We run a university sleep laboratory and lend equipment to volunteers who snore at home. We need a plush polar bear pillow robot. It listens for snoring while a small cub on the sleeper's hand measures blood oxygen, and on command one paw strokes the sleeper's cheek so that they turn over.

1. Five sets a year. The first must reach volunteers soon, so short lead times matter more than the lowest price. This is a middle-priced product.
2. The belly is the pillow. It carries a head of 50 N, stands no more than 150 mm above the mattress, and has at least 70 mm of soft material between the head and anything hard.
3. At rest, with its limbs spread, the bear fits within 900 mm along the bed and 800 mm across. A whole set weighs at most 3.5 kg.
4. The cheek lies about 100 mm from the middle of the pillow area, toward the bear's head, and 240 mm above the mattress. The paw gets there within 5 s, strokes with about 1 N and never exceeds 0.4 m/s. We must be able to adjust the stroke for each sleeper.
5. A sleeper who pushes the paw up or aside off the cheek moves it with less than 15 N, powered or not. Someone may also lean on the shoulder with 100 N. Neither may do harm.
6. Nothing may pinch fingers, or run hot under bedding if the controller fails.
7. Our bedside terminal decides when to act. It supplies 12 V at 3 A, a serial pair and a stop loop through one five-pole GX12 connector.
8. The cub has no wire. The terminal already picks up signals that pass through the sleeper's body into a conductive sheet under the bed sheet. The cub fits four fingers measuring 80 x 18 mm together, weighs at most 150 g and lasts two nights.
9. Our staff must be able to wash the bear without unpicking seams.

**Design reasoning**

**A soft pillow with a machine in it**

The head sets the layout. The trunk is 306 mm wide and 135 mm high, with two 20 mm foam layers, 220 x 180 mm, centred 250 mm from the rump. The electronics and winch lie low, in a housing whose lid is 45 mm above the bed. That leaves about 80 mm of foam, fibre and plush over it. The housing could go in the bear's head, but the drive would then have to cross the neck and could not come out in one piece. It sits in the trunk on a 220 x 160 mm aluminium plate, 2 mm thick.

The microphone is on the housing lid at the neck end, 48 mm past the cushion. The head does not press on it, and it comes out with the drive. Whether it hears snoring through some 75 mm of fill and plush is to be tested.

**Reaching the cheek**

The right foreleg does the work; the other limbs are only stuffed. Its lift axis is 68 mm above the bed, and the cheek is about 258 mm from there in a straight line. One lifting axis would keep the paw in a single upright plane, with no way to aim it. I use three axes:

- Lift, 0 to 120°.
- Sweep, ±45°, 42 mm further out.
- Elbow curl, 0 to 90°, 118 mm beyond the sweep, with 130 mm to the paw's tip.

The forearm is set 49° toward the head, so the longest reach from the lift axis is about 268 mm. At 118° of lift and 40° of sweep, curling from 35° to 58° draws the tip from about 264 to 222 mm above the bed, some 18 mm to the side of the cheek.

**Torque at the shoulder**

I estimate the moving masses at 0.26 kg for the shoulder, 0.10 kg for the upper leg and 0.13 kg for the forearm, centred 42, 100 and 210 mm from the lift axis.

- Lift: 0.47 N m of weight, plus 1 N x 0.27 m of stroke, is 0.74 N m. The working figure is 0.8 N m.
- Sweep, with the leg raised: 0.27 N m of weight plus 0.23 N m of stroke is 0.5 N m.

Both axes use the same standard servo, with 3.2 N m at stall. Each drives a yoke of two 2 mm aluminium cheeks 48 mm apart. One cheek is on the output; the other runs on a 4 x 8 x 3 mm ball bearing opposite.

**Letting go when pushed**

Limiting the servo's current would help only while it is powered, and an unpowered gear train still resists. So each output passes through a friction clutch. The cheek is pinched between two phenolic linings by a disc spring of about 250 N: 2 faces x 0.38 x 250 N x 7.8 mm gives 1.5 N m. The lining pressure is 250 N over 265 mm², or 0.94 MPa. The sweep's nut is set looser, to slip at 1.2 N m.

After a slip the servo no longer knows where the leg is. A magnet on the idler pin and a sensor board therefore read the true angle behind the clutch.

**An elbow without a motor**

A third servo at the elbow would add 0.065 kg x 9.81 x 0.16 m = 0.10 N m to the lift, and put a hard block 54.5 mm long near the face. Instead, a 22 mm gear motor of 33 rpm in the housing winds a string on a 12 mm drum. The string runs through a PTFE tube to a groove of 19 mm radius in the forearm's knuckle. Measured to the string's middle, the ratio is 19.4 / 6.4 = 3.0, so a full curl turns the drum about 273°. That is under one turn, and the sensor needs no counting.

The driver limits the string to 37 N, or 0.24 N m at the motor, which is rated at 0.25 N m. I allow for friction to leave 26 N at the elbow: 26 N x 19.4 mm less the return spring's 0.12 N m is 0.38 N m, or 3.2 N at the tip, which lies 118 mm off the curl axis. The torsion spring straightens the elbow, and a series spring lets the paw yield.

**Leaning on the shoulder**

The lift axis is 89 mm outside the plate's edge. There, 100 N makes 8.9 N m, while the bear's 25 N at 80 mm resists with only 2 N m, so the plate would tip. The lift's shell is therefore an arch, screwed to the plate at one end, with a heel under the axis that bears on the bed through the cover.

**No gaps for fingers or cloth**

Each servo sits in a closed shell that is round about its axis, so the 1 mm gap between links neither opens nor closes. The leg's cover is plush on spacer knit, 4 mm thick, too thick to enter that gap. Plain plush joins it to the trunk and is gathered underneath, so lifting unfolds cloth instead of stretching it.

**The cub**

An 88 x 40 mm nylon tray under a hood, 13 mm high together, holds the oximeter, cell and two copper electrodes, which send the readings into the body. Its skin face is closed by a glued window and a sealed charging socket; two screw holes also pass through it. Each elastic loop leaves 116 mm free, which is 80 + 2 x 18 mm for the fingers. The 250 mAh cell at 10 mA lasts 25 h.

**Power, leads and heat**

One lead enters at the rump and is clamped to the plate by a ribbed grip. A converter supplies the servos at 7.4 V behind a switch that the stop loop opens. Each servo has a resettable fuse, and a bimetal switch on its case that opens at 55 °C without the controller. The winch motor has the same switch on its rear end, in its red wire. Supply and motors use JST XH plugs; sensors and microphone use JST PH, so a sensor lead cannot receive motor voltage. Tube and leads cross the shoulder over its axes.

**Making five a year**

No mould or press tool pays at this volume.

- Shells, links, housing and cub case are printed in PA12, with bearing and pin seats reamed afterwards.
- Plate and cheeks are laser-cut from 5052 aluminium.
- Clutch hubs, idler pins and string bead are turned in brass; the spool is turned in aluminium.
- Plush panels are cut flat, sewn inside out, turned and stuffed.

Servos, gear motor, bearings, springs for the clutches, fittings and fasteners are bought.

**Assembly and washing**

Elbow, sweep and lift are built in that order and screwed to the plate with the housing. Winch, board and string follow, and the bare drive is tried before it meets any cloth.

It goes in leg first through a 300 mm zip in the back. The opening stretches to 600 mm round; plate and housing measure about 410 mm. Hook-and-loop strips hold plate and leg, and a sewn pocket keeps the fibre off. The lead's 15 mm plug passes an 18 mm eyelet. Two screws release the cub's tray.

**Check against the brief**

1. Five a year: met in method, with no hard tools. Lead time: not shown; suppliers must be asked for dates. Cost: not costed; their prices are needed too.
2. Pillow height: met, 135 mm. Padding: met unloaded, about 80 mm; how far 50 N compresses it is to be tested. If less than 70 mm remains, the foam must be firmer, or thicker within the 15 mm of height left.
3. Size: met, about 790 x 720 mm. Mass: met by estimate, 2.62 kg; the first set must be weighed.
4. Reach: short by some 18 mm. At 240 mm height the tip passes 100 mm from the cushion's middle toward the head, but 18 mm to the side of the centre line; the lift must go past 120° to close this. Time: met, 118° at 40°/s is 3 s. Speed: √((0.19 + 0.09)² + 0.18²) = 0.33 m/s with all axes at their set speeds, and not only the controller holds them there. Each servo has its top speed, 40 or 45°/s, stored in itself before it is fitted, and the winch's 33 rpm give the elbow 65°/s at most. A wrong command then takes the paw to √((0.19 + 0.13)² + 0.18²) = 0.37 m/s; with a winch of 90 rpm it would be 0.59 m/s. A fault is still to be tested. Stroke force: to be tested. Adjustment: missed toward the rump and across the pillow. The stroke uses 40 of 45° of sweep, so there is little room to move it toward the rump, and 118 of 120° of lift, which leaves some 6 mm across. The sweep's stop and shell must allow more travel toward the rump, which point 5 needs too, and the lift's stop more travel across; how much leads, tube and sleeve permit is to be worked out.
5. Pushing up: 1.5 N m / 0.16 m is 9.4 N, and about 11 N with the leg's weight. Pushing aside: 1.2 N m / 0.17 m is 7 N. Both are met at the shoulder, but missed toward the rump: there the sweep meets its stop after 10°, some 30 mm at the paw, which may not free the cheek. The elbow has no clutch. Once its series spring is used up, the push loads string and winch until the shoulder slips; to be tested. Leaning: missed. The heel carries it, but its 20 x 26 mm press with 0.19 MPa, far too much for a mattress: it needs a broad sole that still passes the cover. At 0.01 MPa, which I take for a soft mattress, 100 N needs 100 x 100 mm, and the cover is only about 85 mm wide inside. Whether the sole folds or lies outside the cover is to be worked out, and how far it sinks is to be tested.
6. Pinching: met at the shoulder by the constant gaps and the cover; missed at the elbow, whose padded fold can close on a finger. Soft foam must fill the fold and keep fingers out, at the cost of the full curl and some of the paw's 3.2 N; whether the stroke's 58° and 1 N remain is to be tested. Heat: both servos and the winch motor have the cut-out, as the winch would otherwise have only its driver's current limit; surface temperature is to be tested.
7. Connector: met, one GX12 plug with five poles. Current: with both clutches slipping, 2 x 1.9 A x 7.4 / 12 plus 0.2 A for the winch is 2.5 A before converter losses. The 0.2 A is an estimate: a winch geared 84:1 would take 0.43 A, 231:1 makes that 0.16 A, and the rest is for friction. At 90% efficiency and with 0.1 A for the controller it is 2.34 / 0.9 + 0.2 + 0.1 = 2.9 A. That is close to the 3 A limit, so the controller must pause the winch while both clutches slip, which would leave 2.7 A; to be programmed and tested.
8. No wire: met, the cub has its own cell. Fingers: met, 116 mm of elastic for 80 + 2 x 18 mm. Mass: met by estimate, 120 g. Two nights: met, 25 h is 12 h a night. Signal through the body: to be tested.
9. Washing: no seam has to be unpicked; drawing the bent leg out through its cover and the zip is to be tested.

Other weak spots are the tube fittings' M5 threads, tapped only 4 mm deep in nylon, a thin sliver in the forearm link beside its cut-outs, and the plate's ground, which depends on a single lug. The threads must hold the string's 37 N in a pull test or get metal inserts, the sliver must be thickened, and the ground needs a second lug.

The model that follows still lacks these, and three larger changes: the wider travel of sweep and lift, the heel's broad sole and the foam in the elbow's fold. No volunteer may get the bear before these are built, and everything in points 2 to 9 is tried.

design.py (build123d, millimetres) builds the pieces and their assembly, and ends with product, the parts list, where each made piece names the folder of its shop programs. Part 1 of 4:

FILE: design.py
import functools
import math
from bisect import bisect
from itertools import accumulate

from build123d import *


# ---------------------------------------------------------------- the plush
# Rows are (x, y0, y1, z0, z1, fullness, height of the widest line).
CLOTH = 1  # short-pile plush on a knit that stretches both ways
LEFT, RIGHT = -1, 1
FLOOR, CEILING = (Align.CENTER, Align.CENTER, Align.MIN), (Align.CENTER, Align.CENTER, Align.MAX)
NECK_X = 474
SIDE_SEAM_Z = 102  # runs level
TRUNK = [(4, -120, 120, -6, 122, (2.5, 3), 50), (95, -146, 146, -6, 134, (2.7, 3), 50), (170, -153, 153, -6, 135, (2.8, 3), 50),
         (280, -141, 141, -6, 131, (2.9, 3), 50), (360, -133, 133, -6, 127, (3, 3), 52), (412, -128, 128, -6, 124, (3.4, 3), 56),
         (446, -112, 112, -3, 122, (3.2, 2.7), 60), (NECK_X + 4, -66, 66, 6, 123, (2.5, 2.3), 64)]
RUMP_DEPTH = 78
HIP_AT, HIP_TURN = (84, 112), 123  # the right seam's plane; the left one is its mirror image
SHOULDER_AT, SHOULDER_TURN = (438, 100), 50
HIP_BLEND, SHOULDER_BLEND, DRIVEN_BLEND = 140, 85, 65  # over this length a leg flares into its seam
SEAM_LAP = 10  # a leg's form runs this far past its seam

HEAD_X = 535
HEAD = [(0, -82, 82, -122, 70, 2.15, -20), (80, -83, 83, -116, 87, 2.15, -8), (120, -72, 72, -84, 92, 2.1, 6),
        (155, -54, 54, -44, 83, 2.1, 20), (198, -40, 40, -8, 70, 2.1, 31)]  # rows run upward
HEAD_BACK, MUZZLE_DEPTH = 62, 28
MUZZLE_SEAM_Z = 116
CHEEK_SEAM = [(-41, 115), (-36, 108), (-30, 101), (-24, 94), (-18, 88), (-10, 79), (-3, 71), (5, 63), (12, 56), (17, 51)]  # along the head, height
MUZZLE_SEAMS = {"brow": (-30, 18), "chin": (63, 185)}  # down the muzzle's middle: from and to, in degrees round the nose's root
EYE = [(13, 102), (18, 105), (24, 103), (30, 98), (37, 96)]  # across, height
NOSE_FROM, NOSE_RISE, NOSE_SEAT = (36, 0, 158), 32, 3
NOSE = [(-9, -17, 17, -16, 16, 2.2, 0), (15, -17, 17, -16, 16, 2.2, 0)]
EAR_FROM, EAR_TURN, EAR_RISE, EAR_ROLL = (0, 0, 70), 60, -18, 14
EAR = [(-12, -23, 23, -10, 10, 2.2, 0), (34, -23, 23, -10, 10, 2.2, 0)]
YARN, THREAD, SINK = 1.4, 0.8, 0.3  # patches are drawn into the pile by SINK

HIND = [(-210, -55, 55, -50, 50, 2.2, 0), (-140, -50, 50, -50, 50, 2.1, 0), (-70, -49, 49, -49, 50, 2.2, 0), (0, -52, 52, -49, 54, 2.4, 0)]  # from the sole
SOLE_DEPTH, ANKLE, ANKLE_BLEND = 26, 85, 90
HIND_LAY = {LEFT: ((100, -110, 57), -85, 3), RIGHT: ((64, 116, 68), 157, 1)}  # hip, heading, rise
FOOT_TURN, FOOT_SPLAY = 14, 50
CLAWS = {"inner": 11, "outer": 32}  # from the foot's middle
CLAW_ARC, SOLE_SEAM, HIND_SEAM_RISE = (80, 14), 7, 40  # the long seam runs high on the inside of the leg

FORE = [(-300, -46, 46, -46, 46, 2.4, 0), (-215, -41, 41, -40, 40, 2.4, 0), (-170, -41, 41, -40, 40, 2.4, 0),
        (-85, -39, 39, -28, 26, (3.4, 2.6), 0), (0, -30, 30, -24, 21, (3.2, 2.4), 0)]  # from the paw's tip
DRIVEN = [(-356, -46, 46, -46, 46, 2.4, 0), (-334, -47, 46, -50, 44, 2.6, 0), (-312, -47, 47, -63, 45, 2.8, 0), (-292, -46, 47, -68, 46, (2.8, 3.2), 0),
          (-276, -46, 47, -64.5, 46, (2.8, 3.2), 0), (-252, -46, 46, -50, 46, (2.7, 2.8), 0), (-222, -46, 45, -44, 44, 2.7, 0),
          (-194, -42, 42, -41, 41, 2.4, 0), *FORE[2:]]  # its root lies on the bed
LINK_ROOM = [(-236, -37, 37, -38, 34, 3.4, 0), (-194, -26, 32, -34, 30, 3.4, 0), (-166, -21, 31, -31, 30, 3.4, 0), (-130, -26, 26, -26, 26, 3.6, 0),
             (-92, -17, 24, -19, 16, 3.6, 0), (-68, -15, 15, -7, 11, 4, 2), (-18, -14, 14, -3, 11, 4, 4)]  # within the wadding
LINK_ROOM_END = 10
SLEEVE_T = 4  # the driven leg's plush is bonded to springy spacer knit, which holds it round and is too thick for any gap of its joints
GUSSET_X, WADDING_X, WADDING_TILT = -26, 104, 29  # the gusset ends short of the lift's shell, and the wadding begins clear of the sweep's
GUSSET_GATHER, ELBOW_GATHER = 90, 55  # the undersides are cut this much longer and gathered into the long seams, and are drawn smooth
SWEEP_EASE = 30  # the shoulder's sleeve is cut this much longer all round
PAW_DEPTH, PAW_ROLL, ELBOW_BLEND = 30, 20, 100
PAW_SEAM = (-84, -3)  # the forearm's long seam: where it begins, and its height
LEFT_LAY, LEFT_LENGTH = ((452, -100, 63), -47, -7), 278
RIGHT_LAY, RIGHT_DROOP = ((424, 106, 68), 74), 3
PAD_T, BORDER = 1.5, (1.6, 2)  # the pads are sewn on with a satin stitch: width, height
PALM_PAD, PALM_AT = (50, 29), (-63, 9)
TOE_PAD, TOES_AT = (14, 10), [(-40, -11), (-26, 1)]
PAW_CLAWS = {"outer": -17, "inner": 7}
PAW_CLAW_ARC = (58, 8)
TUFT_AT, TUFT, TUFT_SEAT = (-17, -10), (12, 19), 1  # the brush on the driven paw

ZIP_X, ZIP_L, ZIP_W = 255, 300, 24
LEAD_D, LEAD_Y, LEAD_Z, EYELET_D = 4, -30, 16, 18  # the eyelet passes the lead's plug
CUSHION_AT, CUSHION, CUSHION_LAYERS = (250, 0, SIDE_SEAM_Z - 40), (220, 180, 20), 2  # holds the cheek within the paw's reach
MIC_AT, MIC_D, MIC_H, MIC_CUP = (408, -48), 6, 2.7, (16, 5)  # on the housing's lid, at the neck end
POCKET = [((205, 431), (-83, 83), 11), ((-10, 290), (-56, 12), 28), ((254, 426), (-76, 26), 53), ((306, 408), (0, 74), 49)]  # tops over plate, zip and lead, housing, harness: x, y, z
TUNNEL = [((-165, -60), (-30, 40), -11), ((-84, 20), (-46, 24), 46)]  # from there to the shoulder, seen from the lift axis
POCKET_CORNER, POCKET_R, POCKET_EDGE, POCKET_SLOPE = 14, 4, 0.8, 18

# ---------------------------------------------------------------- the axes of the right foreleg
LIFT_OUT = 66  # the lift axis lies this far outside the shoulder seam
LIFT_TO_SWEEP, SWEEP_TO_CURL, CURL_TO_TIP = 42, 118, 130
FOREARM_TURN, FOREARM_DROOP = -49, 4
LIFT_RANGE, SWEEP_RANGE, CURL_RANGE = (0, 120), (-45, 45), (0, 90)
OVERRUN = 5  # the stops stand this far past the controller's limits
LIFT_STOPS = (-20, LIFT_RANGE[1] + OVERRUN)  # a leg that is leant on slips its clutch and lies on the bed before the lower one
SWEEP_STOPS = (SWEEP_RANGE[0] - OVERRUN, SWEEP_RANGE[1] + OVERRUN)
LIFT_TILT = 60  # the lift servo points down and back, which leaves 12 of room to the shoulder at both ends of its range

# standard-size servo: the ears' underside is z = 0, the long end -x
SERVO_X, SERVO_W, SERVO_Z = (-30.3, 10.1), 20, (-26.7, 10)
SERVO_EARS, SERVO_EAR_T, SERVO_HOLE = 54.5, 2.5, 4.4
SERVO_HOLES = [(x, y) for x in (-34.85, 14.65) for y in (-5, 5)]
SERVO_COLLAR, SERVO_LEAD_Z = 11.6, -22.7
SPLINE_D, SPLINE_ROOT, SPLINE_TEETH, SPLINE_TOP = 5.9, 5.4, 25, 15.4  # 25T servo spline
GROMMET_D, GROMMET_T, SERVO_EYELET = 6.5, 1, (3, 3.6, 0.3)  # eyelet: bore, outside, flange

# cradle, yoke cheeks, slip clutch and idler of both shoulder joints, in the servo's frame
SHEET = 2
YOKE_GAP, YOKE_MIDDLE = 48, -8.5
CLUTCH_CHEEK_Z, IDLER_CHEEK_Z = YOKE_MIDDLE + YOKE_GAP / 2, YOKE_MIDDLE - YOKE_GAP / 2 - SHEET
CRADLE_X, CRADLE_FLOOR = (-38.5, 18.3), (-32, -27)
CHEEK_W, CHEEK_PITCH, CHEEK_END = 22, 12, 6
LIFT_CHEEK, SWEEP_CHEEK = 30, 48  # axis to screws
CHEEK_HUB_R, HORN_R = 10, 18.5
STEM_D, STEM_PITCH, STEM_FLATS, STEM_TOP = 10, 0.75, 8.5, 26
HUB_D, HUB_Z, HUB_WEB, HUB_BORE = 21, 12.1, 2, 6
LINING_T, PRESSURE_T, DISC_FITTED = 1, 1, 0.7
CLUTCH_BORE = 10.2
BEARING, BEARING_GAP = (4, 8, 3), (5.6, 5.9)  # ball bearing MR84
PIN_HEAD, PIN_SEAT, PRESS, BEARING_PRESS = (9, 3), 5, 0.03, 0.06
MAGNET, MAGNET_POCKET = (6, 2.5), (6.1, 2)
POSTS, POST_D, BUFFER = [(15, -5), (15, 5)], 5, (8, 3)
LIFT_POSTS_TURN = 180 + sum(LIFT_STOPS) / 2 - LIFT_TILT
SENSOR_X, SENSOR_W, SENSOR_T = (-15, 18.5), 18, 1
SENSOR_GAP = 2.8  # magnet to board: the chip and 1 of air
SENSOR_Z = IDLER_CHEEK_Z - PIN_HEAD[1] + MAGNET_POCKET[1] - MAGNET[1] - SENSOR_GAP
PILOT, TAPPING_CLEAR, SMALL_PILOT, SMALL_CLEAR, CLEAR = 2.3, 3.2, 1.7, 2.4, 3.4  # holes for tapping screws 2.9 and 2.2, and for M3
PLAY, LEAD_IN, SPLINE_PLAY, JOURNAL_PLAY, BOARD_R = 0.3, 0.3, 0.06, 0.02, 2

# guards: each servo lies in a closed shell that is round about its axis, so that no gap opens or closes
GUARD_WALL, GUARD_GAP, GUARD_TOP, GUARD_LID, GUARD_LIP = 1.5, 1, 12, 3, 1.5
DRUM_R = 21  # of the lift's shell and the elbow's knuckle
BARREL_R, BARREL_ARC, BARREL_BACK = 41, 62, 27  # of the sweep's shell
LIFT_LID_SCREWS, SWEEP_LID_SCREWS = [(5, -16), (5, 16)], [(12, -18), (12, 18), (-24, -27), (-24, 27)]
LEAD_SLOT, LEAD_WINDOW, LIFT_WINDOW_TURN, SWEEP_WINDOW_TURN = 4.5, (5.5, 11), 128, 114  # the window passes a servo's plug
COVER_R, COVER_ARC, COVER_AIR, COVER_NOTCH_TURN = 22, 70, 0.8, 58  # over sensor, horns and buffer
NUT_FLATS, NUT_H, NUT_CAP_R = 16, 5, 12.5
PROTECTOR, PROTECTOR_AT = (13.5, 2.4, 5.4), (-7, -13)  # bimetal switch on each servo's case
SIDE_CLIP_AT, SIDE_CLIP_D = (7, -22), 3  # holds the leads on the sweep's shell
TUBE_EYE, TUBE_EYE_WAY, TUBE_EYE_STEM = (22, -27, -29), (2, 1, -2), (2, 6, 5)  # the guide tube slides in it

# pedestal of the lift cradle, in the level frame on the lift axis
FOOT_X, FOOT_Y, FOOT_T = (-144, -102), (-6, 32), 6.5
FOOT_HOLES = [(x, y) for x in (-137, -109) for y in (-0.5, 26.5)]
WEB_Y, WEB_HOLES = (3, 15), [(-100, -46), (-78, -34)]
WEB_TOP, WEB_ARCH = [(-74, -20), (-21, -20)], [(-34, -39), (-70, -42)]  # it bridges the shoulder seam
HEEL_X, HEEL_Y, HEEL_Z, HEEL_R = (-15, 5), (-13, 13), (-63.2, -50), 6  # bears on the bed under the lift axis
BUNDLE_X, BUNDLE_D = -56, 4  # the clip for the shoulder's leads

# links and elbow
WEB_T, WEB_Z, WEB_END = 8, (-20, 28), 96
LEG_TAPE, PAD_X, PAD_L, PAW_TAPE_X = (24, 8, 2), 111, 28, 82  # the wadding clings to each link by a hook-and-loop strip
FORK_Y, KNUCKLE_Y, KNUCKLE_HUB_R = (11, 15), (-10.6, 8), 4.5
PIN_D, PIN_PLAY, STOP_PIN_X = 4, 0.1, -12
PULLEY_R, GROOVE_W, STRING_SLOPE = 19, 2, 45  # the string comes and leaves at this slope, so that it wraps a quarter turn
BRIDGE = [(9, 18), (9, 24), (20, 25), (20, 13), (29, 11), (29, -2), (18, -2)]  # back along the string, out from the pin
FITTING_SEAT, SPRING_SEAT = 20, 17  # from where the string leaves the pulley
RETURN_R, RETURN_WIRE, RETURN_COILS, RETURN_PITCH, RETURN_LEGS, RETURN_Y, RETURN_PRELOAD = 6, 1.1, 8, 1.3, (16, 12), 9.3, 50
ROOT_X, ROOT_Z = (12, 23), (-8, 11)
PADDLE_X, PADDLE_W, PADDLE_Z = (55, 102), 22, (2, 9)
TUBE_D, STRING_D = 3, 0.8
FITTING_THREAD, FITTING_FLATS, FITTING_L = (5, 0.8, 4), 7, 13.5  # push-in fitting M5 at each end of the guide tube
FITTING_CORE = FITTING_THREAD[0] - FITTING_THREAD[1]  # their seats are printed at this size, and tapped
STRING_HOLE, BEAD_T, SPIGOT_L = 1.5, 2, 2.5
SERIES_D, SERIES_WIRE, SERIES_COILS, SERIES_FREE, SERIES_FITTED = 6, 0.8, 7, 18.5, 18
SPIGOT_D = SERIES_D - 2 * SERIES_WIRE - 0.1

# winch, in the motor's frame
WINCH_AT = (334, 6, 26)
WINCH_HEIGHT, WINCH_FOOT_T, BULKHEAD_T = 14, 3, 3
WINCH_HOLES = [(17, 9), (23, 25)]
FRAME_HALF, SEAT_X = 13, (-15, -10.5)
MOTOR_D, CAN_D, GEARBOX_L, MOTOR_L, MOTOR_BOSS = 22, 21.9, 25.3, 53.7, (12, 2)  # planetary gear motor, 231:1: too slow to take the paw past 0.4 m/s
WINCH_PROTECTOR_AT = (-1.5, -3.8)  # its bimetal switch lies on the motor's rear end, under the bearing
MOTOR_CIRCLE, MOTOR_SCREW, MOTOR_TAP, MOTOR_TAGS, TAG_L = 17, 2.5, 4, (-0.33 * CAN_D, 0.33 * CAN_D), 6
SHAFT_D, SHAFT_FLAT, SHAFT_L, FLAT_L = 4, 3.5, 12, 8
SPOOL_D, SPOOL_Z, DRUM_D, DRUM_Z = 17.9, (5, 35), 12, (12, 16.5)  # a full curl is less than one turn, which the sensor reads without counting
SET_SCREW, SET_SCREW_Z, SHAFT_BORE_Z, KNOT_HOLE = (3, 6), 8.5, 12.5, 2
BUSH, BUSH_Z = (18, 20, 17, 26), 17  # sold oversize, for a reamed seat
WINCH_SENSOR_Z = SPOOL_Z[1] - MAGNET_POCKET[1] + MAGNET[1] + SENSOR_GAP

# base plate, housing and main board
PLATE_X, PLATE, PLATE_R = 318, (220, 160), 20
TAPES_Y, TAPE = (-50, 50), (190, 25, 2)
PLATE_Z = CLOTH + TAPE[2]
PLATE_TOP = PLATE_Z + SHEET
BOX_X, BOX_Y, BOX_TOP, WALL = (284, 424), (-74, 24), 45, 2
BOX_HOLES = [(302, -54), (396, -54), (346, 10), (406, 10)]
LID_HOLES = [(x, y) for x in (BOX_X[0] + 5.5, BOX_X[1] - 5.5) for y in (BOX_Y[0] + 5.5, BOX_Y[1] - 5.5)]
STANDOFF_D, STANDOFF_L, STUD_D, STUD_L = 4.2, 6, 4, 16
INSERT = (4, 4)
CLIP_T, CLIP_W, CLIP_REACH = 1.2, 10, 10
GRIP_X, GRIP, GRIP_PITCH, GRIP_SQUEEZE = 230, (14, 28, 6.5), 17, 0.8  # two ribs pinch the lead's sheath against the plate
WASHER, LUG_L, GROUND_AT, GROUND_STUD_L = (4.3, 9, 0.8), 16, (230, -53), 10
MAIN_AT, MAIN, MAIN_T = (375, -38, 15), (76, 64), 1.6
MAIN_HOLES = [(x, y) for x in (-34, 34) for y in (-28, 28)]
# Supply and motors plug in by JST XH, sensors and microphone by JST PH, so that no signal lead mates with a motor's socket
SOCKETS = {"J1": ("XH", 5, -33, -6, 90), "J2": ("XH", 3, 23, 26, 0), "J3": ("XH", 3, 11, 26, 0), "J4": ("PH", 3, -1, 26, 0), "J5": ("PH", 3, -13, 26, 0),
           "J6": ("PH", 3, -33, 14, 90), "J7": ("XH", 2, -24, 26, 0), "J8": ("PH", 2, 33, 14, 90)}  # series, poles, place, turn
JST_PITCH, SOCKET_W, SOCKET_H, PLUG_TOP = {"XH": 2.5, "PH": 2}, {"XH": 5.8, "PH": 4.5}, {"XH": 7, "PH": 6}, {"XH": 9.8, "PH": 8}
SH_AT, SH_L, SH_H, SH_PITCH = (-11, 0), 4.3, 2.9, 1  # JST SH, on the sensor board
HARNESS_X, HARNESS_W, HARNESS_Z = 380, 16, 40
PLUG_AT, PLUG_TURN, PLUG_D = (-36, 62), 105, 15

# ---------------------------------------------------------------- the hand unit
FLEECE, STRAP_T = 1, 2  # a strap lies doubled under the belly
CUB_AT, CUB_TURN = (703, -181, 0), -31
CUB = [(-94, -40, 40, -8, 44, 2.4, 16), (-35, -44, 44, -8, 45, 2.5, 16), (20, -48, 48, -8, 42, 2.5, 16), (76, -50, 50, -8, 35, 2.4, 15)]
CUB_ENDS = (42, 34)
CUB_LEG = (54, 42, 17), 45, (43, 21, 19)  # middle, heading, half sizes
CUB_EAR = [(-4, -14, 14, -11, 11, 2.1, 0), (22, -14, 14, -11, 11, 2.1, 0)]
CUB_EAR_FROM, CUB_EAR_TURN, CUB_EAR_RISE, CUB_EAR_SEAT = (-39, 0, 18), 94, 12, 1.3
CUB_ARM = (-6, 24, 33), 80, (16, 13, 13)
CURLS = (0.3, 11, 7)  # height, pitch and number of the waves that make the fleece's tufts
CAP_AT, CAP_WAY, CAP, CAP_SEAT = (-70, -4, 22), (-1, -0.2, 0.45), (10, 12), 1.1
KNOT_AT, KNOT = (-43, 14), (10, 5)
CUB_EYES = [(-72, -14), (-72, 14)]
RIBBON_AT, RIBBON_TURN, RIBBON = (-25, 14), 90, (90, 10, 0.5)
STRAPS_X, STRAP_W, STRAP_FOLD, STRAP_END = (-11, 21), 20, 46, 24  # elastic loops, sewn at their ends: 116 free, for four fingers of 80 x 18
CASE, CASE_WALL, CASE_BRIM = (88, 40, 13), 1.5, 4
CASE_SCREWS, CASE_SEAT, CASE_BOSS = [(-38.5, 0), (38.5, 0)], 2, 4
OXI_AT, OXI, OXI_T = (-15, 0, CASE_WALL + 1), (36, 34), 1
OXI_HOLES = [(-14.5, 13.5), (14.5, -13.5)]
OXI_PADS, CELL_SOCKET_AT = {"skin": (15.5, 7), "air": (15.5, 12)}, (14, -3)
WINDOW_AT, WINDOW, PANE = (-13, 0), (8, 8), (14, 14, 0.8)
CHARGE_AT, CHARGE_SOCKET, CHARGE_PITCH = (-27, 0), (4, 12), 2.54
GASKET_T, GASKET_SQUEEZE = 1, 0.3
ELECTRODE_X, ELECTRODE = 19, (26, 32, 0.3)
CELL, CELL_PAD_T = (20, 32, 5), 1.5  # pouch cell 502030


# ================================================================ plain shapes
def span(x, y):
    """A rectangle between two x and two y."""
    with BuildSketch(mode=Mode.PRIVATE) as sketch:
        with Locations((sum(x) / 2, sum(y) / 2)):
            Rectangle(x[1] - x[0], y[1] - y[0])
    return sketch.sketch


def block(x, y, z, radius=0):
    with BuildPart(mode=Mode.PRIVATE) as brick:
        with Locations((sum(x) / 2, sum(y) / 2, z[0])):
            Box(x[1] - x[0], y[1] - y[0], z[1] - z[0], align=FLOOR)
        if radius:
            fillet(brick.edges().filter_by(Axis.Z), radius)
    return brick.part


def turned(*profile):
    """A round piece from its (radius, z) corners."""
    with BuildPart(mode=Mode.PRIVATE) as piece:
        with BuildSketch(Plane.XZ):
            Polygon(*profile, align=None)
        revolve(axis=Axis.Z)
    return piece.part


def pilot(d, depth):
    """The room of a blind hole that goes down from z = 0, with its lead-in."""
    return turned((0, 0), (d / 2 + LEAD_IN, 0), (d / 2, -LEAD_IN), (d / 2, -depth), (0, -depth))


def ring(bore, outside, thickness):
    with BuildPart() as washer:
        with BuildSketch():
            Circle(outside / 2)
            Circle(bore / 2, mode=Mode.SUBTRACT)
        extrude(amount=thickness)
    return washer.part


# ================================================================ sculpted bodies
def heading(at, turn, rise=0):
    """A place whose X runs at that heading and rise."""
    return Pos(*at) * Rot(0, 0, turn) * Rot(0, -rise, 0)


def point(place, *xyz):
    return (place * Pos(*xyz)).position


def between(rows, x):
    """The row at x, on curves that pass through the given rows and never overshoot them."""
    rows = [(*r[:5], *(r[5] if isinstance(r[5], tuple) else (r[5], r[5])), r[6]) for r in rows]
    rates = [[(v - u) / (b[0] - a[0]) for u, v in zip(a, b)] for a, b in zip(rows, rows[1:])]
    slopes = [rates[0], *([2 * p * q / (p + q) if p * q > 0 else 0 for p, q in zip(a, b)] for a, b in zip(rates, rates[1:])), rates[-1]]
    k = max(i for i in range(len(rates)) if i == 0 or rows[i][0] <= x)
    h = rows[k + 1][0] - rows[k][0]
    t = (x - rows[k][0]) / h
    return [(1 + 2 * t) * (1 - t) ** 2 * a + t * (1 - t) ** 2 * h * p + t * t * (3 - 2 * t) * b + t * t * (t - 1) * h * q
            for a, b, p, q in zip(rows[k], rows[k + 1], slopes[k], slopes[k + 1])]


def rings_of(rows, start=0, end=0, step=10, around=24):
    """Rings of points round X through the rows, at even steps; start and end are the depths of domes."""
    first, last = rows[0][0], rows[-1][0]
    arcs = [math.radians(a) for a in range(6, 90, 2)]
    fine = [(first + start * (1 - math.cos(a)), math.sin(a)) for a in arcs if start]
    fine += [(first + start + (last - end - first - start) * k / 20, 1) for k in range(21)]
    fine += [(last - end * (1 - math.cos(a)), math.sin(a)) for a in arcs[::-1] if end]
    girth = sum(r[2] - r[1] + r[4] - r[3] for r in rows) / len(rows) / 4
    run = [0, *accumulate(math.hypot(b[0] - a[0], girth * (b[1] - a[1])) for a, b in zip(fine, fine[1:]))]
    rings, count = [], round(run[-1] / step)
    for i in range(count + 1):
        k = min(bisect(run, run[-1] * i / count) - 1, len(fine) - 2)
        t = (run[-1] * i / count - run[k]) / (run[k + 1] - run[k])
        x, size = (a + (b - a) * t for a, b in zip(fine[k], fine[k + 1]))
        _, y0, y1, z0, z1, above, below, mid = between(rows, x)
        ring = []
        for c, s in ((math.cos(2 * math.pi * j / around), math.sin(2 * math.pi * j / around)) for j in range(around)):
            n, high = (above, z1 - mid) if s > 0 else (below, mid - z0)
            full = size * (abs(c) ** n + abs(s) ** n) ** (-1 / n)
            ring.append(Vector(x, (y0 + y1) / 2 + (y1 - y0) / 2 * c * full, mid + high * s * full))
        rings.append(ring)
    return rings


def middle(ring):
    return sum(ring, Vector()) / len(ring)


def inward(rings, wall):
    """The rings moved in by wall, square to the surface; the first and last stay flat."""
    out = []
    for i, ring in enumerate(rings):
        before, after = rings[max(i - 1, 0)], rings[min(i + 1, len(rings) - 1)]
        out.append([p - (ring[(k + 1) % len(ring)] - ring[k - 1]).cross(after[k] - before[k]).normalized() * wall for k, p in enumerate(ring)])
    for i in (0, -1):
        centre = middle(rings[i])
        normal = (rings[i][0] - centre).cross(rings[i][len(rings[i]) // 4] - centre).normalized()
        level = middle(out[i])
        out[i] = [p - normal * normal.dot(p - level) for p in out[i]]
    return out


def loop(ring):
    """A smooth closed line through a ring's points, in four quarters."""
    quarter, twice = len(ring) // 4, ring + ring
    way = lambda k: ((twice[k + 1] - twice[k - 1]) * 8 - (twice[k + 2] - twice[k - 2])) / 12
    return Wire([Edge.make_spline(twice[k:k + quarter + 1], [way(k), way(k + quarter)], parameters=list(range(quarter + 1)), scale=False)
                 for k in range(0, len(ring), quarter)])


def hull(rings, wall=0):
    """The smooth solid through the rings, or the room inside a wall of that thickness."""
    return Solid.make_loft([loop(ring) for ring in (inward(rings, wall) if wall else rings)])


def behind(solid, *planes, by=0):
    """What lies behind the planes, each moved back by that much."""
    for plane in planes:
        solid = max(solid.split(plane.offset(-by), Keep.BOTTOM).solids(), key=lambda s: s.volume)
    return solid


def facing(plane):
    return Plane(plane.origin, plane.x_dir, -plane.z_dir)


def seam(at, turn, side):
    """The upright plane of a leg's seam, looking away from the trunk."""
    return Plane((at[0], side * at[1], 0), z_dir=(math.cos(math.radians(turn)), side * math.sin(math.radians(turn)), 0))


def hit(solid, start, way):
    """The tangent plane where a line from inside leaves the solid."""
    at, normal = max(solid.find_intersection_points(Axis(start, way)), key=lambda f: f[0].dot(Vector(way)))
    along = Vector(1, 0, 0) if abs(normal.X) < 0.7 else Vector(0, 0, 1)
    return Plane(at, along - normal * along.dot(normal), normal)


def polar(r, angle):
    return r * math.cos(math.radians(angle)), r * math.sin(math.radians(angle))


def placed(place, rings):
    frame = Plane(place)
    return [[frame.origin + frame.x_dir * p.X + frame.y_dir * p.Y + frame.z_dir * p.Z for p in ring] for ring in rings]


def bent(rings, first, second, at, over):
    """Straight rings that pass from the first place into the second, round x = at."""
    shares = [min(max((ring[0].X - at) / over + 0.5, 0), 1) for ring in rings]
    return [[p + (q - p) * (t * t * (3 - 2 * t)) for p, q in zip(a, b)] for a, b, t in zip(placed(first, rings), placed(second, rings), shares)]


# ================================================================ places
HIP = {side: seam(HIP_AT, HIP_TURN, side) for side in (LEFT, RIGHT)}
SHOULDER = {side: seam(SHOULDER_AT, SHOULDER_TURN, side) for side in (LEFT, RIGHT)}
NECK = Plane.YZ.offset(NECK_X)
BACK = Plane.XY.offset(CLOTH)
SIDE_SEAM = Plane((0, 0, SIDE_SEAM_Z), SHOULDER[RIGHT].z_dir, (0, 0, 1))
HEAD_PLACE = Pos(HEAD_X, 0, 0)
MUZZLE_SEAM = Plane(HEAD_PLACE).offset(MUZZLE_SEAM_Z)
THIGH = {side: heading(*lay) * Pos(-HIND[0][0], 0, 0) for side, lay in HIND_LAY.items()}
FOOT = {side: THIGH[side] * heading((-ANKLE, 0, 0), side * FOOT_TURN) * Pos(ANKLE, 0, 0) * Rot(side * FOOT_SPLAY, 0, 0) for side in THIGH}

LEVEL = heading(*RIGHT_LAY) * Pos(LIFT_OUT, 0, 0)  # on the lift axis
LEG = LEVEL * Rot(0, RIGHT_DROOP, 0)  # X along the right foreleg
UPPER = LEG * Pos(LIFT_TO_SWEEP, 0, 0)  # on the sweep axis
LIFT_YOKE = LEG * Rot(90, 0, 0) * Pos(0, 0, -YOKE_MIDDLE)
LIFT = LIFT_YOKE * Rot(0, 0, LIFT_TILT)  # the two servos
SWEEP = UPPER * Pos(0, 0, -YOKE_MIDDLE) * Rot(0, 0, 180)
ELBOW = heading((SWEEP_TO_CURL, 0, 0), FOREARM_TURN / 2)  # the middle of the elbow's pin, seen from the sweep axis
CURL = UPPER * ELBOW
FOREARM = UPPER * heading((SWEEP_TO_CURL, 0, 0), FOREARM_TURN, -FOREARM_DROOP)
PAW = {LEFT: heading(*LEFT_LAY) * Pos(LEFT_LENGTH, 0, 0) * Rot(-PAW_ROLL, 0, 0), RIGHT: FOREARM * Pos(CURL_TO_TIP, 0, 0) * Rot(-PAW_ROLL, 0, 0)}
PADDLE = FOREARM * Rot(-PAW_ROLL, 0, 0)
# The driven leg's cover is parted at two ring seams
GUSSET_SEAM, SLEEVE_SEAM = (Plane(point(LEG, x, 0, 0), z_dir=SHOULDER[RIGHT].z_dir) for x in (GUSSET_X, PAD_X))
WADDING_START = Plane(LEG * Pos(WADDING_X, 0, 0) * Rot(0, 90 - WADDING_TILT, 0))
MITRE, *NOTCH = (Plane(CURL * Rot(0, 90 + share * CURL_RANGE[1], 0)) for share in (0, -0.5, 0.5))  # the wadding parts at the elbow, with a notch that the curl closes
HIND_SEAM = {side: Plane(THIGH[side] * Rot(side * HIND_SEAM_RISE, 0, 0)) for side in THIGH}  # the planes of the legs' long seams
FORE_SEAM = Plane(PAW[LEFT]).offset(PAW_SEAM[1])
EAR_SEAM = Plane.XZ
BUNDLE = LEVEL * Pos(BUNDLE_X, sum(WEB_Y) / 2 - CLIP_REACH, WEB_TOP[0][1]) * Rot(0, 0, 90)
SH_PLACE = Pos(*SH_AT, SENSOR_T) * Rot(0, 0, 90)
WINCH = Plane(WINCH_AT, (0, -1, 0), (-1, 0, 0)).location
CUB_PLACE = heading(CUB_AT, CUB_TURN)
CASE_PLACE = CUB_PLACE * Pos(0, 0, STRAP_T)


# ================================================================ the bear's forms, outside (wall 0) and inside
@functools.cache
def trunk_hull(wall=0):
    return hull(rings_of(TRUNK, start=RUMP_DEPTH, step=13, around=32), wall)


@functools.cache
def trunk_form(wall=0):
    """The trunk, closed flat where the head and the three stuffed legs are sewn on."""
    return behind(trunk_hull(wall), NECK, *HIP.values(), SHOULDER[LEFT], by=wall)


def sewn_on(rings, plane, blend):
    """A leg's rings, with the first ones flared so that the leg begins on its seam in the trunk."""
    rim = behind(trunk_hull(), NECK).intersect(plane).faces()[0].outer_wire()
    line = [rim.position_at(k / 120) for k in range(120)]
    centre, start = middle(line), middle(rings[0])
    along = (middle(rings[1]) - start).normalized()
    spokes = [((q - centre).normalized(), (q - centre).length) for q in line]
    shifts = []
    for p in rings[0]:
        way = ((p - start) - along * ((p - start).dot(plane.z_dir) / along.dot(plane.z_dir))).normalized()
        near = [(math.exp(60 * (spoke.dot(way) - 1)), r) for spoke, r in spokes]
        shifts.append(centre + way * (sum(w * r for w, r in near) / sum(w for w, r in near)) - p)
    left = [1 - min((middle(ring) - start).length / blend, 1) for ring in rings]
    flared = [[p + shift * share ** 2 for p, shift in zip(ring, shifts)] for ring, share in zip(rings, left)]
    return [[p - along * SEAM_LAP for p in flared[0]], *flared]


@functools.cache
def hind_rings(side):
    straight = rings_of(HIND, end=SOLE_DEPTH, step=8)
    return sewn_on(bent(straight, THIGH[side] * Rot(side * FOOT_SPLAY, 0, 0), FOOT[side], -ANKLE, ANKLE_BLEND), HIP[side], HIP_BLEND)


def driven_rings(rows, end):
    """The right foreleg, or the room in it, bent at the elbow."""
    upper = LEG * Pos(LIFT_TO_SWEEP + SWEEP_TO_CURL + CURL_TO_TIP, 0, 0)
    return bent(rings_of(rows, end=end, step=7), upper, PAW[RIGHT], -CURL_TO_TIP, ELBOW_BLEND)


@functools.cache
def fore_rings(side):
    if side == RIGHT:
        return sewn_on(driven_rings(DRIVEN, PAW_DEPTH), SHOULDER[RIGHT], DRIVEN_BLEND)
    straight = rings_of([(-LEFT_LENGTH, *FORE[0][1:]), *FORE[1:]], end=PAW_DEPTH, step=7)
    return sewn_on(bent(straight, PAW[LEFT] * Rot(PAW_ROLL, 0, 0), PAW[LEFT], -CURL_TO_TIP, ELBOW_BLEND), SHOULDER[LEFT], SHOULDER_BLEND)


def closed(rings, plane, wall):
    """A stuffed leg, closed flat at its seam, where the cloth turns round the edge."""
    leg = behind(hull(rings, wall), facing(plane), by=wall)
    return leg if wall else leg.fillet(CLOTH, leg.faces().filter_by(plane)[0].edges()).solid()


@functools.cache
def hind_form(side, wall=0):
    return closed(hind_rings(side), HIP[side], wall)


@functools.cache
def fore_form(side, wall=0):
    """A foreleg; the right one is open to the trunk."""
    return hull(fore_rings(side), wall) if side == RIGHT else closed(fore_rings(side), SHOULDER[LEFT], wall)


def mound(x, y, top, height, grow):
    """A block with sloping sides and round edges, by the size of its top."""
    with BuildPart(mode=Mode.PRIVATE) as part:
        with BuildSketch(Plane.XY.offset(top + grow)) as crown:
            add(span(x, y))
            fillet(crown.vertices(), POCKET_CORNER)
            offset(amount=grow * math.tan(math.radians(45 - POCKET_SLOPE / 2)))
        extrude(amount=-height, taper=-POCKET_SLOPE)
        fillet(part.edges().group_by(Axis.Z)[-1], POCKET_R + grow)
    return part.part


@functools.cache
def pocket_room(grow):
    """The room of the drive, from the lead's eyelet to the shoulder."""
    below = 10
    with BuildPart() as room:
        for x, y, top in POCKET:
            add(mound(x, y, top, top + below, grow))
        for x, y, top in TUNNEL:
            add(LEVEL * mound(x, y, top, top + LEVEL.position.Z + below, grow))
    return room.part.solid()


@functools.cache
def pocket_form(wall=0):
    """That room within the trunk's skin, closed round the eyelet and open at the shoulder."""
    room = (trunk_hull(CLOTH + wall) & pocket_room(CLOTH - wall)).solid()
    skin = room.faces().filter_by(GeomType.BSPLINE)
    rim = [edge for edge in skin.edges() if sum(edge in face.edges() for face in skin) == 1 and edge.center().Z > LEAD_Z]
    return room if wall else room.fillet(POCKET_EDGE, rim).solid()


@functools.cache
def head_hull(wall=0):
    return hull([[Vector(p.Z, -p.Y, p.X) for p in ring] for ring in rings_of(HEAD, HEAD_BACK, MUZZLE_DEPTH, step=9)], wall)


@functools.cache
def nose_seat():
    return hit(head_hull(), NOSE_FROM, (polar(1, NOSE_RISE)[0], 0, polar(1, NOSE_RISE)[1])).offset(-NOSE_SEAT)


@functools.cache
def head_form(wall=0):
    """The head about its own upright axis, closed flat at the neck and under the nose."""
    return behind(head_hull(wall), Plane(HEAD_PLACE.inverse() * facing(NECK).location), nose_seat(), by=wall)


def upright(rings):
    return [[Vector(p.Y, p.Z, p.X) for p in ring] for ring in rings]


@functools.cache
def nose_form(wall=0):
    depth = (NOSE[1][0] - NOSE[0][0]) / 2
    return hull(upright(rings_of(NOSE, depth - 0.5, depth - 0.5, step=3, around=16)), wall)


@functools.cache
def ear_form(wall=0):
    depth = (EAR[1][0] - EAR[0][0]) / 2
    return hull(upright(rings_of(EAR, depth - 1, depth - 1, step=3, around=24)), wall)


def ear_place(side):
    aim = Plane(heading(EAR_FROM, side * EAR_TURN, EAR_RISE) * Rot(side * EAR_ROLL, 0, 0))
    seat = hit(head_hull(), aim.origin, aim.x_dir)
    return HEAD_PLACE * Plane(seat.origin, aim.y_dir - seat.z_dir * aim.y_dir.dot(seat.z_dir), seat.z_dir).offset(-SINK).location


@functools.cache
def foot_end():
    return hull(rings_of(HIND, end=SOLE_DEPTH, step=8))


@functools.cache
def paw_end():
    return hull(rings_of(FORE, end=PAW_DEPTH, step=7))


def on_paw(side, x, y):
    """The place of a patch on a forepaw; y counts toward the head."""
    return PAW[side] * hit(paw_end(), (x, -side * y, 0), (0, 0, 1)).offset(-SINK).location


def curly(rings, start=-math.inf):
    """The rings with the tufts of the fleece from x = start on: crossing waves, which die out at the two ends."""
    height, pitch, count = CURLS
    waves = [Vector(*polar(1, 137 * j), j / 3 - 1).normalized() * (2 * math.pi / pitch) for j in range(count)]
    out = []
    for i, (ring, within) in enumerate(zip(rings, inward(rings, 1))):
        share = max(min(i / 6, (len(rings) - 1 - i) / 6, (ring[0].X - start) / pitch, 1), 0)
        out.append([p + (p - q) * (share * height * sum(math.sin(p.dot(wave) + j * j) for j, wave in enumerate(waves))) for p, q in zip(ring, within)])
    return out


def stub(middle_at, turn, sizes, side, wall):
    a, b, c = sizes
    rows = [(-a, -b, b, -c, c, 2.3, 0), (a, -b, b, -c, c, 2.3, 0)]
    place = heading((middle_at[0], side * middle_at[1], middle_at[2]), side * turn)
    return hull(curly(placed(place, rings_of(rows, b, b, step=3, around=4 * round(b / 2)))), wall)


@functools.cache
def cub_form(wall=0):
    """The cub: a flat body with stubby legs and arms."""
    limbs = [stub(*limb, side, wall) for limb in (CUB_LEG, CUB_ARM) for side in (LEFT, RIGHT)]
    return hull(curly(rings_of(CUB, *CUB_ENDS, step=3, around=80), RIBBON_AT[0] + RIBBON[1] / 2), wall).fuse(*limbs).solid()


@functools.cache
def cub_ear_form(wall=0):
    depth = (CUB_EAR[1][0] - CUB_EAR[0][0]) / 2 - 0.5
    return hull(upright(rings_of(CUB_EAR, depth, depth, step=3, around=16)), wall)


def cub_ear_place(side):
    aim = Plane(heading(CUB_EAR_FROM, side * CUB_EAR_TURN, CUB_EAR_RISE))
    return CUB_PLACE * hit(cub_form(), aim.origin, aim.x_dir).offset(-CUB_EAR_SEAT).location


@functools.cache
def cap_form(radius, height, wall=0):
    """A stuffed button that rises from z = 0, with 4 more below it to be trimmed off."""
    with BuildPart() as button:
        with Locations((0, 0, (height - wall - 4) / 2)):
            Cylinder(radius - wall, height - wall + 4)
        fillet(button.edges().sort_by(Axis.Z)[-1], min(0.8 * radius, 0.9 * height) - wall)
    return button.part.solid()


def on_cub(x, y):
    return hit(cub_form(), (x, y, CUB[0][6]), (0, 0, 1)).offset(-SINK).location


# ================================================================ skin, fill and stitches
def panel(outside, inside, base, *trims):
    """Cloth between two forms, standing on the plane base and trimmed at the other planes; built about base."""
    with BuildPart() as cloth:
        add(base.to_local_coords(behind(outside, facing(base), *trims)))
        add(base.to_local_coords(inside), mode=Mode.SUBTRACT)
    return cloth.part


def stuffing(inside, base, *trims, less=()):
    with BuildPart() as fill:
        add(behind(inside, facing(base), *trims))
        for solid in less:
            add(solid, mode=Mode.SUBTRACT)
    return fill.part


def stitch(form, lines, d):
    """Yarn that lies a quarter deep in the pile, through the spots where the lines (start, way) leave it."""
    spots = [hit(form, *line).offset(d / 4).origin for line in lines]
    with BuildPart() as yarn:
        with BuildLine() as path:
            Spline(spots)
        with BuildSketch(Plane(path.line @ 0, z_dir=path.line % 0)):
            Circle(d / 2)
        sweep()
    return yarn.part


def make_belly_panel():
    return panel(trunk_form(), trunk_form(CLOTH), SIDE_SEAM, SHOULDER[RIGHT])


FLANK_BASE = SIDE_SEAM.offset(CLOTH - SIDE_SEAM_Z)
LEAD_HOLE = FLANK_BASE.to_local_coords(Vector(0, LEAD_Y, LEAD_Z)), FLANK_BASE.to_local_coords(FLANK_BASE.origin + Vector(1, 0, 0))


def with_eyelet(cloth):
    with BuildPart() as part:
        add(cloth)
        with BuildSketch(Plane(LEAD_HOLE[0], z_dir=LEAD_HOLE[1])):  # buttonholed, for the lead
            Circle(EYELET_D / 2)
        extrude(amount=RUMP_DEPTH, mode=Mode.SUBTRACT)
    return part.part


def make_flank_panel():
    return with_eyelet(panel(trunk_form(), trunk_form(CLOTH), FLANK_BASE, SIDE_SEAM, SHOULDER[RIGHT]))


def make_drive_pocket():
    """Sewn to the back panel all round the zip, and into the shoulder seam: it keeps the fibre in, and off the drive."""
    return with_eyelet(panel(pocket_form(), pocket_form(CLOTH), FLANK_BASE, SHOULDER[RIGHT]))


def footprint(form, z):
    """The outline of a form at that height, laid on z = 0."""
    return Pos(0, 0, -z) * form.intersect(Plane.XY.offset(z)).faces()[0]


def make_back_panel():
    with BuildPart() as back:
        extrude(footprint(trunk_form(), CLOTH), CLOTH, (0, 0, 1))
        with Locations((ZIP_X, 0)):
            Box(ZIP_L, ZIP_W, 4 * CLOTH, mode=Mode.SUBTRACT)
    return back.part


def make_zip():
    with BuildPart() as zipper:
        Box(ZIP_L, ZIP_W, CLOTH, align=FLOOR)
        with Locations((0, -3, 0), (0, 0, 0), (0, 3, 0)):  # the edges of the two coils
            Box(ZIP_L - 10, 0.4, CLOTH / 2, mode=Mode.SUBTRACT)
        with Locations((15 - ZIP_L / 2, 0, CLOTH)):  # two-sided slider; its outer pull is left off
            Box(12, 9, 4, align=FLOOR)
    return zipper.part


def make_cushion_layer():
    with BuildPart() as layer:
        with BuildSketch():
            RectangleRounded(*CUSHION[:2], 50)
        extrude(amount=CUSHION[2])
    return layer.part


def make_microphone_cup():
    with BuildPart() as cup:
        with BuildSketch():
            Circle(MIC_CUP[0] / 2)
            Circle(MIC_D / 2 - 0.1, mode=Mode.SUBTRACT)
        extrude(amount=MIC_CUP[1])
    return cup.part


def make_trunk_fill():
    """Fibre between the skin and the drive's pocket, with the cushion bedded in it."""
    with BuildPart() as bed:
        with Locations(CUSHION_AT):
            add(extrude(make_cushion_layer().faces().sort_by(Axis.Z)[0], SIDE_SEAM_Z, (0, 0, 1), mode=Mode.PRIVATE))
    return stuffing(trunk_form(CLOTH), BACK, SHOULDER[RIGHT], SIDE_SEAM, less=[pocket_room(CLOTH), bed.part])


def make_belly_fill():
    return stuffing(trunk_form(CLOTH), SIDE_SEAM, SHOULDER[RIGHT], less=[pocket_room(CLOTH)])


HEAD_SEAM = Plane.XY.offset(MUZZLE_SEAM_Z)


def make_muzzle_panel():
    return panel(head_form(), head_form(CLOTH), HEAD_SEAM)


def make_head_panel():
    return panel(head_form(), head_form(CLOTH), facing(HEAD_SEAM))


def make_head_fill():
    with BuildPart() as fill:
        add(head_form(CLOTH))
    return fill.part


def make_nose():
    return panel(nose_form(), nose_form(CLOTH), Plane.XY)


def make_nose_fill():
    return stuffing(nose_form(CLOTH), Plane.XY)


def make_ear_panel():
    """Front or back of an ear; the seam runs round its rim."""
    return panel(ear_form(), ear_form(CLOTH), EAR_SEAM, facing(Plane.XY))


def make_ear_fill():
    return stuffing(ear_form(CLOTH), Plane.XY.offset(SINK))


def eye(side):
    return stitch(head_hull(), [((0, side * y, z), (1, 0, 0)) for y, z in EYE], YARN)


def cheek_seam(side):
    return stitch(head_hull(), [((x, 0, z), (0, side, 0)) for x, z in CHEEK_SEAM], THREAD)


def muzzle_seam(start, end):
    turns = [start + (end - start) * k / 12 for k in range(13)]
    return stitch(head_hull(), [((NOSE_FROM[0], 0.5, NOSE_FROM[2] - 8), (c, 0, s)) for c, s in (polar(1, turn) for turn in turns)], THREAD)


def leg_panel(form, side, seam_plane):
    """One of the two panels of a stuffed leg, with its half of the patch that closes the root."""
    return panel(form(side), form(side, CLOTH), seam_plane)


def make_left_hind_upper_panel():
    return leg_panel(hind_form, LEFT, HIND_SEAM[LEFT])


def make_left_hind_lower_panel():
    return leg_panel(hind_form, LEFT, facing(HIND_SEAM[LEFT]))


def make_right_hind_upper_panel():
    return leg_panel(hind_form, RIGHT, HIND_SEAM[RIGHT])


def make_right_hind_lower_panel():
    return leg_panel(hind_form, RIGHT, facing(HIND_SEAM[RIGHT]))


def make_left_fore_upper_panel():
    return leg_panel(fore_form, LEFT, FORE_SEAM)


def make_left_fore_lower_panel():
    return leg_panel(fore_form, LEFT, facing(FORE_SEAM))


def make_left_hind_fill():
    return stuffing(hind_form(LEFT, CLOTH), HIP[LEFT])


def make_right_hind_fill():
    return stuffing(hind_form(RIGHT, CLOTH), HIP[RIGHT])


def make_left_foreleg_fill():
    return stuffing(fore_form(LEFT, CLOTH), SHOULDER[LEFT])


def make_armpit_gusset():
    """A band of plain plush, gathered underneath, which gives the leg its lift."""
    return panel(fore_form(RIGHT), fore_form(RIGHT, CLOTH), SHOULDER[RIGHT], GUSSET_SEAM)


def make_shoulder_sleeve():
    """Padded; it slides on the shells of the two shoulder joints."""
    return panel(fore_form(RIGHT), fore_form(RIGHT, SLEEVE_T), GUSSET_SEAM, SLEEVE_SEAM)


def make_forearm_sleeve():
    """Padded; it bridges the wadding's notch at the elbow."""
    return panel(fore_form(RIGHT), fore_form(RIGHT, SLEEVE_T), SLEEVE_SEAM)


@functools.cache
def wadding(forearm):
    """What fills the leg round its links, on one side of the elbow."""
    leg = stuffing(fore_form(RIGHT, SLEEVE_T), WADDING_START, less=[hull(driven_rings(LINK_ROOM, LINK_ROOM_END))])
    return behind(leg, facing(MITRE), facing(NOTCH[1])) if forearm else behind(leg, MITRE, NOTCH[0])


def make_top_wadding():
    return stuffing(wadding(False), Plane(LEG))


def make_under_wadding():
    return stuffing(wadding(False), facing(Plane(LEG)))


def make_paw_wadding():
    return stuffing(wadding(True), MITRE)


def make_forearm_seam():
    """Along both edges of the driven paw, and round its tip."""
    start, z = PAW_SEAM
    rings = rings_of(FORE, end=PAW_DEPTH, step=7)
    with BuildPart() as thread:
        add(block((start, PAW_DEPTH), (start, -start), (z - THREAD / 2, z + THREAD / 2)))
        add(hull(rings, SINK / 3 - THREAD), mode=Mode.INTERSECT)
        add(hull(rings, SINK / 3), mode=Mode.SUBTRACT)
    return thread.part


def claw(form, y, depth, arc):
    return stitch(form, [((-depth, y, 0), (c, 0, s)) for c, s in (polar(1, arc[0] + (arc[1] - arc[0]) * k / 8) for k in range(9))], YARN)


def hind_claw(y):
    """Built on the foot's middle plane, so that it serves on both sides."""
    with BuildPart() as yarn:
        add(Pos(0, -y, 0) * claw(foot_end(), y, SOLE_DEPTH, CLAW_ARC))
    return yarn.part


def make_sole_seam():
    rim = foot_end().intersect(Plane.YZ.offset(-SOLE_SEAM)).faces()[0].outer_wire()
    return stitch(foot_end(), [((-SOLE_DEPTH, 0, 0), rim.position_at(k / 24.2) + Vector(SOLE_DEPTH, 0, 0)) for k in range(25)], THREAD)


def paw_claw(y):
    with BuildPart() as yarn:
        add(Pos(0, -y, 0) * claw(paw_end(), y, PAW_DEPTH, PAW_CLAW_ARC))
    return yarn.part


def patch(length, width):
    with BuildPart() as pad:
        with BuildSketch():
            Ellipse(length / 2, width / 2)
        extrude(amount=PAD_T)
    return pad.part


def border(length, width):
    with BuildPart() as yarn:
        with BuildSketch():
            Ellipse(length / 2 + BORDER[0], width / 2 + BORDER[0])
            Ellipse(length / 2, width / 2, mode=Mode.SUBTRACT)
        extrude(amount=BORDER[1])
    return yarn.part


def make_palm_pad():
    return patch(*PALM_PAD)


def make_toe_pad():
    return patch(*TOE_PAD)


def make_paw_tuft():
    return panel(cap_form(*TUFT), cap_form(*TUFT, FLEECE), Plane.XY)


# ---------------------------------------------------------------- the cub
CUB_BASE = Plane.XY.offset(STRAP_T + FLEECE)
HOOD = PLAY + CASE_WALL


def round_case(margin, z):
    """The outline of the oximeter's tray, grown by a margin."""
    return block(*[(-size / 2 - margin, size / 2 + margin) for size in CASE[:2]], z, 5 + margin)


def make_cub_cover():
    return panel(cub_form(), cub_form(FLEECE), CUB_BASE)


def make_cub_belly():
    with BuildPart() as belly:
        extrude(footprint(cub_form(), STRAP_T + FLEECE), FLEECE, (0, 0, 1))
        add(round_case(PLAY, (-FLEECE, 2 * FLEECE)), mode=Mode.SUBTRACT)
    return belly.part


def make_cub_fill():
    return stuffing(cub_form(FLEECE), CUB_BASE, less=[round_case(HOOD + 0.5, (0, CASE[2] + 7)), round_case(HOOD + CASE_BRIM + 0.5, (0, STRAP_T + FLEECE + CASE_WALL + 0.5))])


def make_cub_ear():
    return panel(cub_ear_form(), cub_ear_form(FLEECE), Plane.XY)

def make_cub_cap():
    return panel(cap_form(*CAP), cap_form(*CAP, CLOTH), Plane.XY)


def make_ribbon_knot():
    return panel(cap_form(*KNOT), cap_form(*KNOT, CLOTH), Plane.XY)


def make_ribbon():
    length, width, thickness = RIBBON
    with BuildPart() as ribbon:
        with BuildSketch():  # narrow under the knot, swallow-tailed at the ends
            Polygon((-length / 2, -width / 2), (0, -width / 3), (length / 2, -width / 2), (length / 2 - 3, 0), (length / 2, width / 2), (0, width / 3),
                    (-length / 2, width / 2), (3 - length / 2, 0), align=None)
        extrude(amount=thickness)
    return ribbon.part


def make_hand_strap():
    """Elastic, whose ends are folded back and sewn to the belly; the loop lies slack."""
    with BuildPart() as strap:
        with BuildSketch(Plane.YZ):
            with Locations((0, STRAP_T / 2)):
                SlotOverall(2 * STRAP_FOLD, STRAP_T)
                SlotOverall(2 * STRAP_FOLD - 0.8 * STRAP_T, 0.2 * STRAP_T, mode=Mode.SUBTRACT)
                Rectangle(2 * STRAP_END, STRAP_T, align=(Align.CENTER, Align.MIN), mode=Mode.SUBTRACT)
        extrude(amount=STRAP_W / 2, both=True)
    return strap.part


def make_cub_eye():
    with BuildPart() as knot:
        with BuildSketch():
            SlotOverall(5, YARN)
        extrude(amount=YARN / 2)
    return knot.part


# ================================================================ shoulder joints
def spline(play=0):
    """The corners of the 25T servo spline."""
    return [polar(((SPLINE_ROOT if k % 2 else SPLINE_D) + play) / 2, 180 * k / SPLINE_TEETH) for k in range(2 * SPLINE_TEETH)]


def lug(width, height):
    """An oblong round the sensor's two screws."""
    with BuildPart(mode=Mode.PRIVATE) as part:
        with BuildSketch():
            with Locations((POSTS[0][0], 0)):
                SlotCenterToCenter(POSTS[1][1] - POSTS[0][1], width, rotation=90)
        extrude(amount=height)
    return part.part


def lift_outline(grow=0):
    """A drum about the axis, and a tail over the servo."""
    half = SERVO_W / 2 + PLAY + GUARD_WALL + grow
    with BuildSketch(mode=Mode.PRIVATE) as outline:
        add(span((CRADLE_X[0] - PLAY - GUARD_WALL - grow, 0), (-half, half)))
        fillet(outline.vertices().group_by(Axis.X)[0], 3 + grow)
        Circle(DRUM_R + grow)
    return outline.sketch


WING_X = LIFT_TO_SWEEP - LIFT_CHEEK - CHEEK_END
BARREL_SIDE = Vector(WING_X - 1, YOKE_GAP / 2), Vector(*polar(BARREL_R, 180 - BARREL_ARC))


def sweep_outline(grow=0):
    """A barrel about the axis, which narrows to lie between the lift's cheeks."""
    near, far = BARREL_SIDE
    back = BARREL_BACK if grow == 0 else CRADLE_X[1] + GUARD_WALL
    with BuildSketch(mode=Mode.PRIVATE) as outline:
        with BuildLine():
            Polyline(far, near, (back, near.Y), (back, -near.Y), (near.X, -near.Y), (far.X, -far.Y))
            ThreePointArc((far.X, -far.Y), (-BARREL_R, 0), far)
        make_face()
        fillet(outline.vertices().group_by(Axis.X)[0], 6)
        if grow:
            offset(amount=grow, kind=Kind.INTERSECTION)
    return outline.sketch


def cradle(outline, posts_turn, window_turn, lid_screws, *outside):
    """A shell with the idler's bearing seat in its floor, two walls under the servo's ears, and a lug for buffer and sensor."""
    across, low, high = (-SERVO_W / 2 - PLAY, SERVO_W / 2 + PLAY), *CRADLE_FLOOR
    with BuildPart(mode=Mode.PRIVATE) as part:
        with BuildSketch(Plane.XY.offset(low)):
            add(outline())
        extrude(amount=GUARD_TOP - low)
        chamfer(part.edges().group_by(Axis.Z)[0], 0.6)
        for solid in outside:
            add(solid)
        with BuildSketch(Plane.XY.offset(low + SHEET)):
            add(outline(-GUARD_WALL))
        extrude(amount=GUARD_TOP - low, mode=Mode.SUBTRACT)
        with BuildSketch(Plane.XY.offset(low + SHEET)):
            add(span((CRADLE_X[0] - 3, CRADLE_X[1] + 3), across))
            add(outline(-GUARD_WALL / 2), mode=Mode.INTERSECT)
        extrude(amount=-GROMMET_T - low - SHEET)
        add(block((SERVO_X[0] - PLAY, SERVO_X[1] + PLAY), across, (high, 0)), mode=Mode.SUBTRACT)
        # The servo's lead slides down a slot, and leaves sideways under the wall.
        add(block((SERVO_X[1], SERVO_X[1] + 6), (-LEAD_SLOT / 2, LEAD_SLOT / 2), (high, 0)), mode=Mode.SUBTRACT)
        add(block((SERVO_X[1], SERVO_X[1] + 6), (0, across[1]), (high, SERVO_LEAD_Z + LEAD_SLOT / 2)), mode=Mode.SUBTRACT)
        with Locations(Rot(0, 0, window_turn)):
            add(block((DRUM_R - 5, BARREL_R), (-LEAD_WINDOW[0] / 2, LEAD_WINDOW[0] / 2), (high, high + LEAD_WINDOW[1])), mode=Mode.SUBTRACT)
        with Locations(*[(x, y, GUARD_TOP) for x, y in lid_screws]):
            Cylinder(3.5, GUARD_TOP, align=CEILING)
            add(pilot(SMALL_PILOT, 7), mode=Mode.SUBTRACT)
        with Locations(Rot(0, 0, posts_turn)):
            with Locations((0, 0, SENSOR_Z)):
                add(lug(POST_D, low - SENSOR_Z))
            with Locations(*[(x, y, SENSOR_Z) for x, y in POSTS]):
                add(Rot(180, 0, 0) * pilot(SMALL_PILOT, 7), mode=Mode.SUBTRACT)
        with Locations(*[(x, y, -GROMMET_T) for x, y in SERVO_HOLES]):
            add(pilot(PILOT, 10), mode=Mode.SUBTRACT)
        with Locations(Pos(0, 0, low) * Rot(180, 0, 0)):
            add(pilot(BEARING[1] - BEARING_PRESS, BEARING[2]), mode=Mode.SUBTRACT)
            Hole(BEARING[1] / 2 - 1, high - low)
    return part.part


def make_lift_cradle():
    """The shell on an arch: one end is screwed to the base plate, the other is a heel on the bed."""
    sole = PLATE_TOP - RIGHT_LAY[0][2]
    with BuildPart() as heel:
        add(block(HEEL_X, HEEL_Y, HEEL_Z))
        fillet(heel.edges(), HEEL_R)
    with BuildPart() as pedestal:
        with BuildSketch(Plane.XZ.offset(-WEB_Y[1])):
            Polygon((FOOT_X[0] + 4, sole + FOOT_T), (FOOT_X[1], sole + FOOT_T), *WEB_ARCH[::-1], (HEEL_X[0], HEEL_Z[1] + 2), (HEEL_X[0] + 6, HEEL_Z[1] + 8),
                    (HEEL_X[0] + 6, WEB_TOP[1][1]), *WEB_TOP[::-1], align=None)
            with Locations(*WEB_HOLES):
                Circle(4.5, mode=Mode.SUBTRACT)
        extrude(amount=WEB_Y[1] - WEB_Y[0])
        add(heel.part)
        with BuildSketch(Plane.XZ):
            Polygon((HEEL_X[0] + 1, HEEL_Z[1] - HEEL_R), (HEEL_X[1] - 2, HEEL_Z[1] - HEEL_R), (HEEL_X[0] + 8, -30), (WEB_ARCH[0][0] + 5, -30), align=None)
        extrude(amount=HEEL_Y[1] - HEEL_R, both=True)
        add(block(FOOT_X, FOOT_Y, (sole, sole + FOOT_T), 5))
        with Locations(*[(x, y, sole) for x, y in FOOT_HOLES]):
            add(standoff_room(), mode=Mode.SUBTRACT)
    with BuildPart() as part:
        add(cradle(lift_outline, LIFT_POSTS_TURN, LIFT_WINDOW_TURN, LIFT_LID_SCREWS, LIFT.inverse() * LEVEL * pedestal.part))
        with Locations(LIFT.inverse() * BUNDLE * Pos(CLIP_REACH, 0, 0)):
            add(pilot(PILOT, 9), mode=Mode.SUBTRACT)
    return part.part


WING_SCREWS = [Pos(LIFT_TO_SWEEP - LIFT_CHEEK, side * YOKE_GAP / 2, YOKE_MIDDLE + z) * Rot(-side * 90, 0, 0)
               for side in (LEFT, RIGHT) for z in (-CHEEK_PITCH / 2, CHEEK_PITCH / 2)]
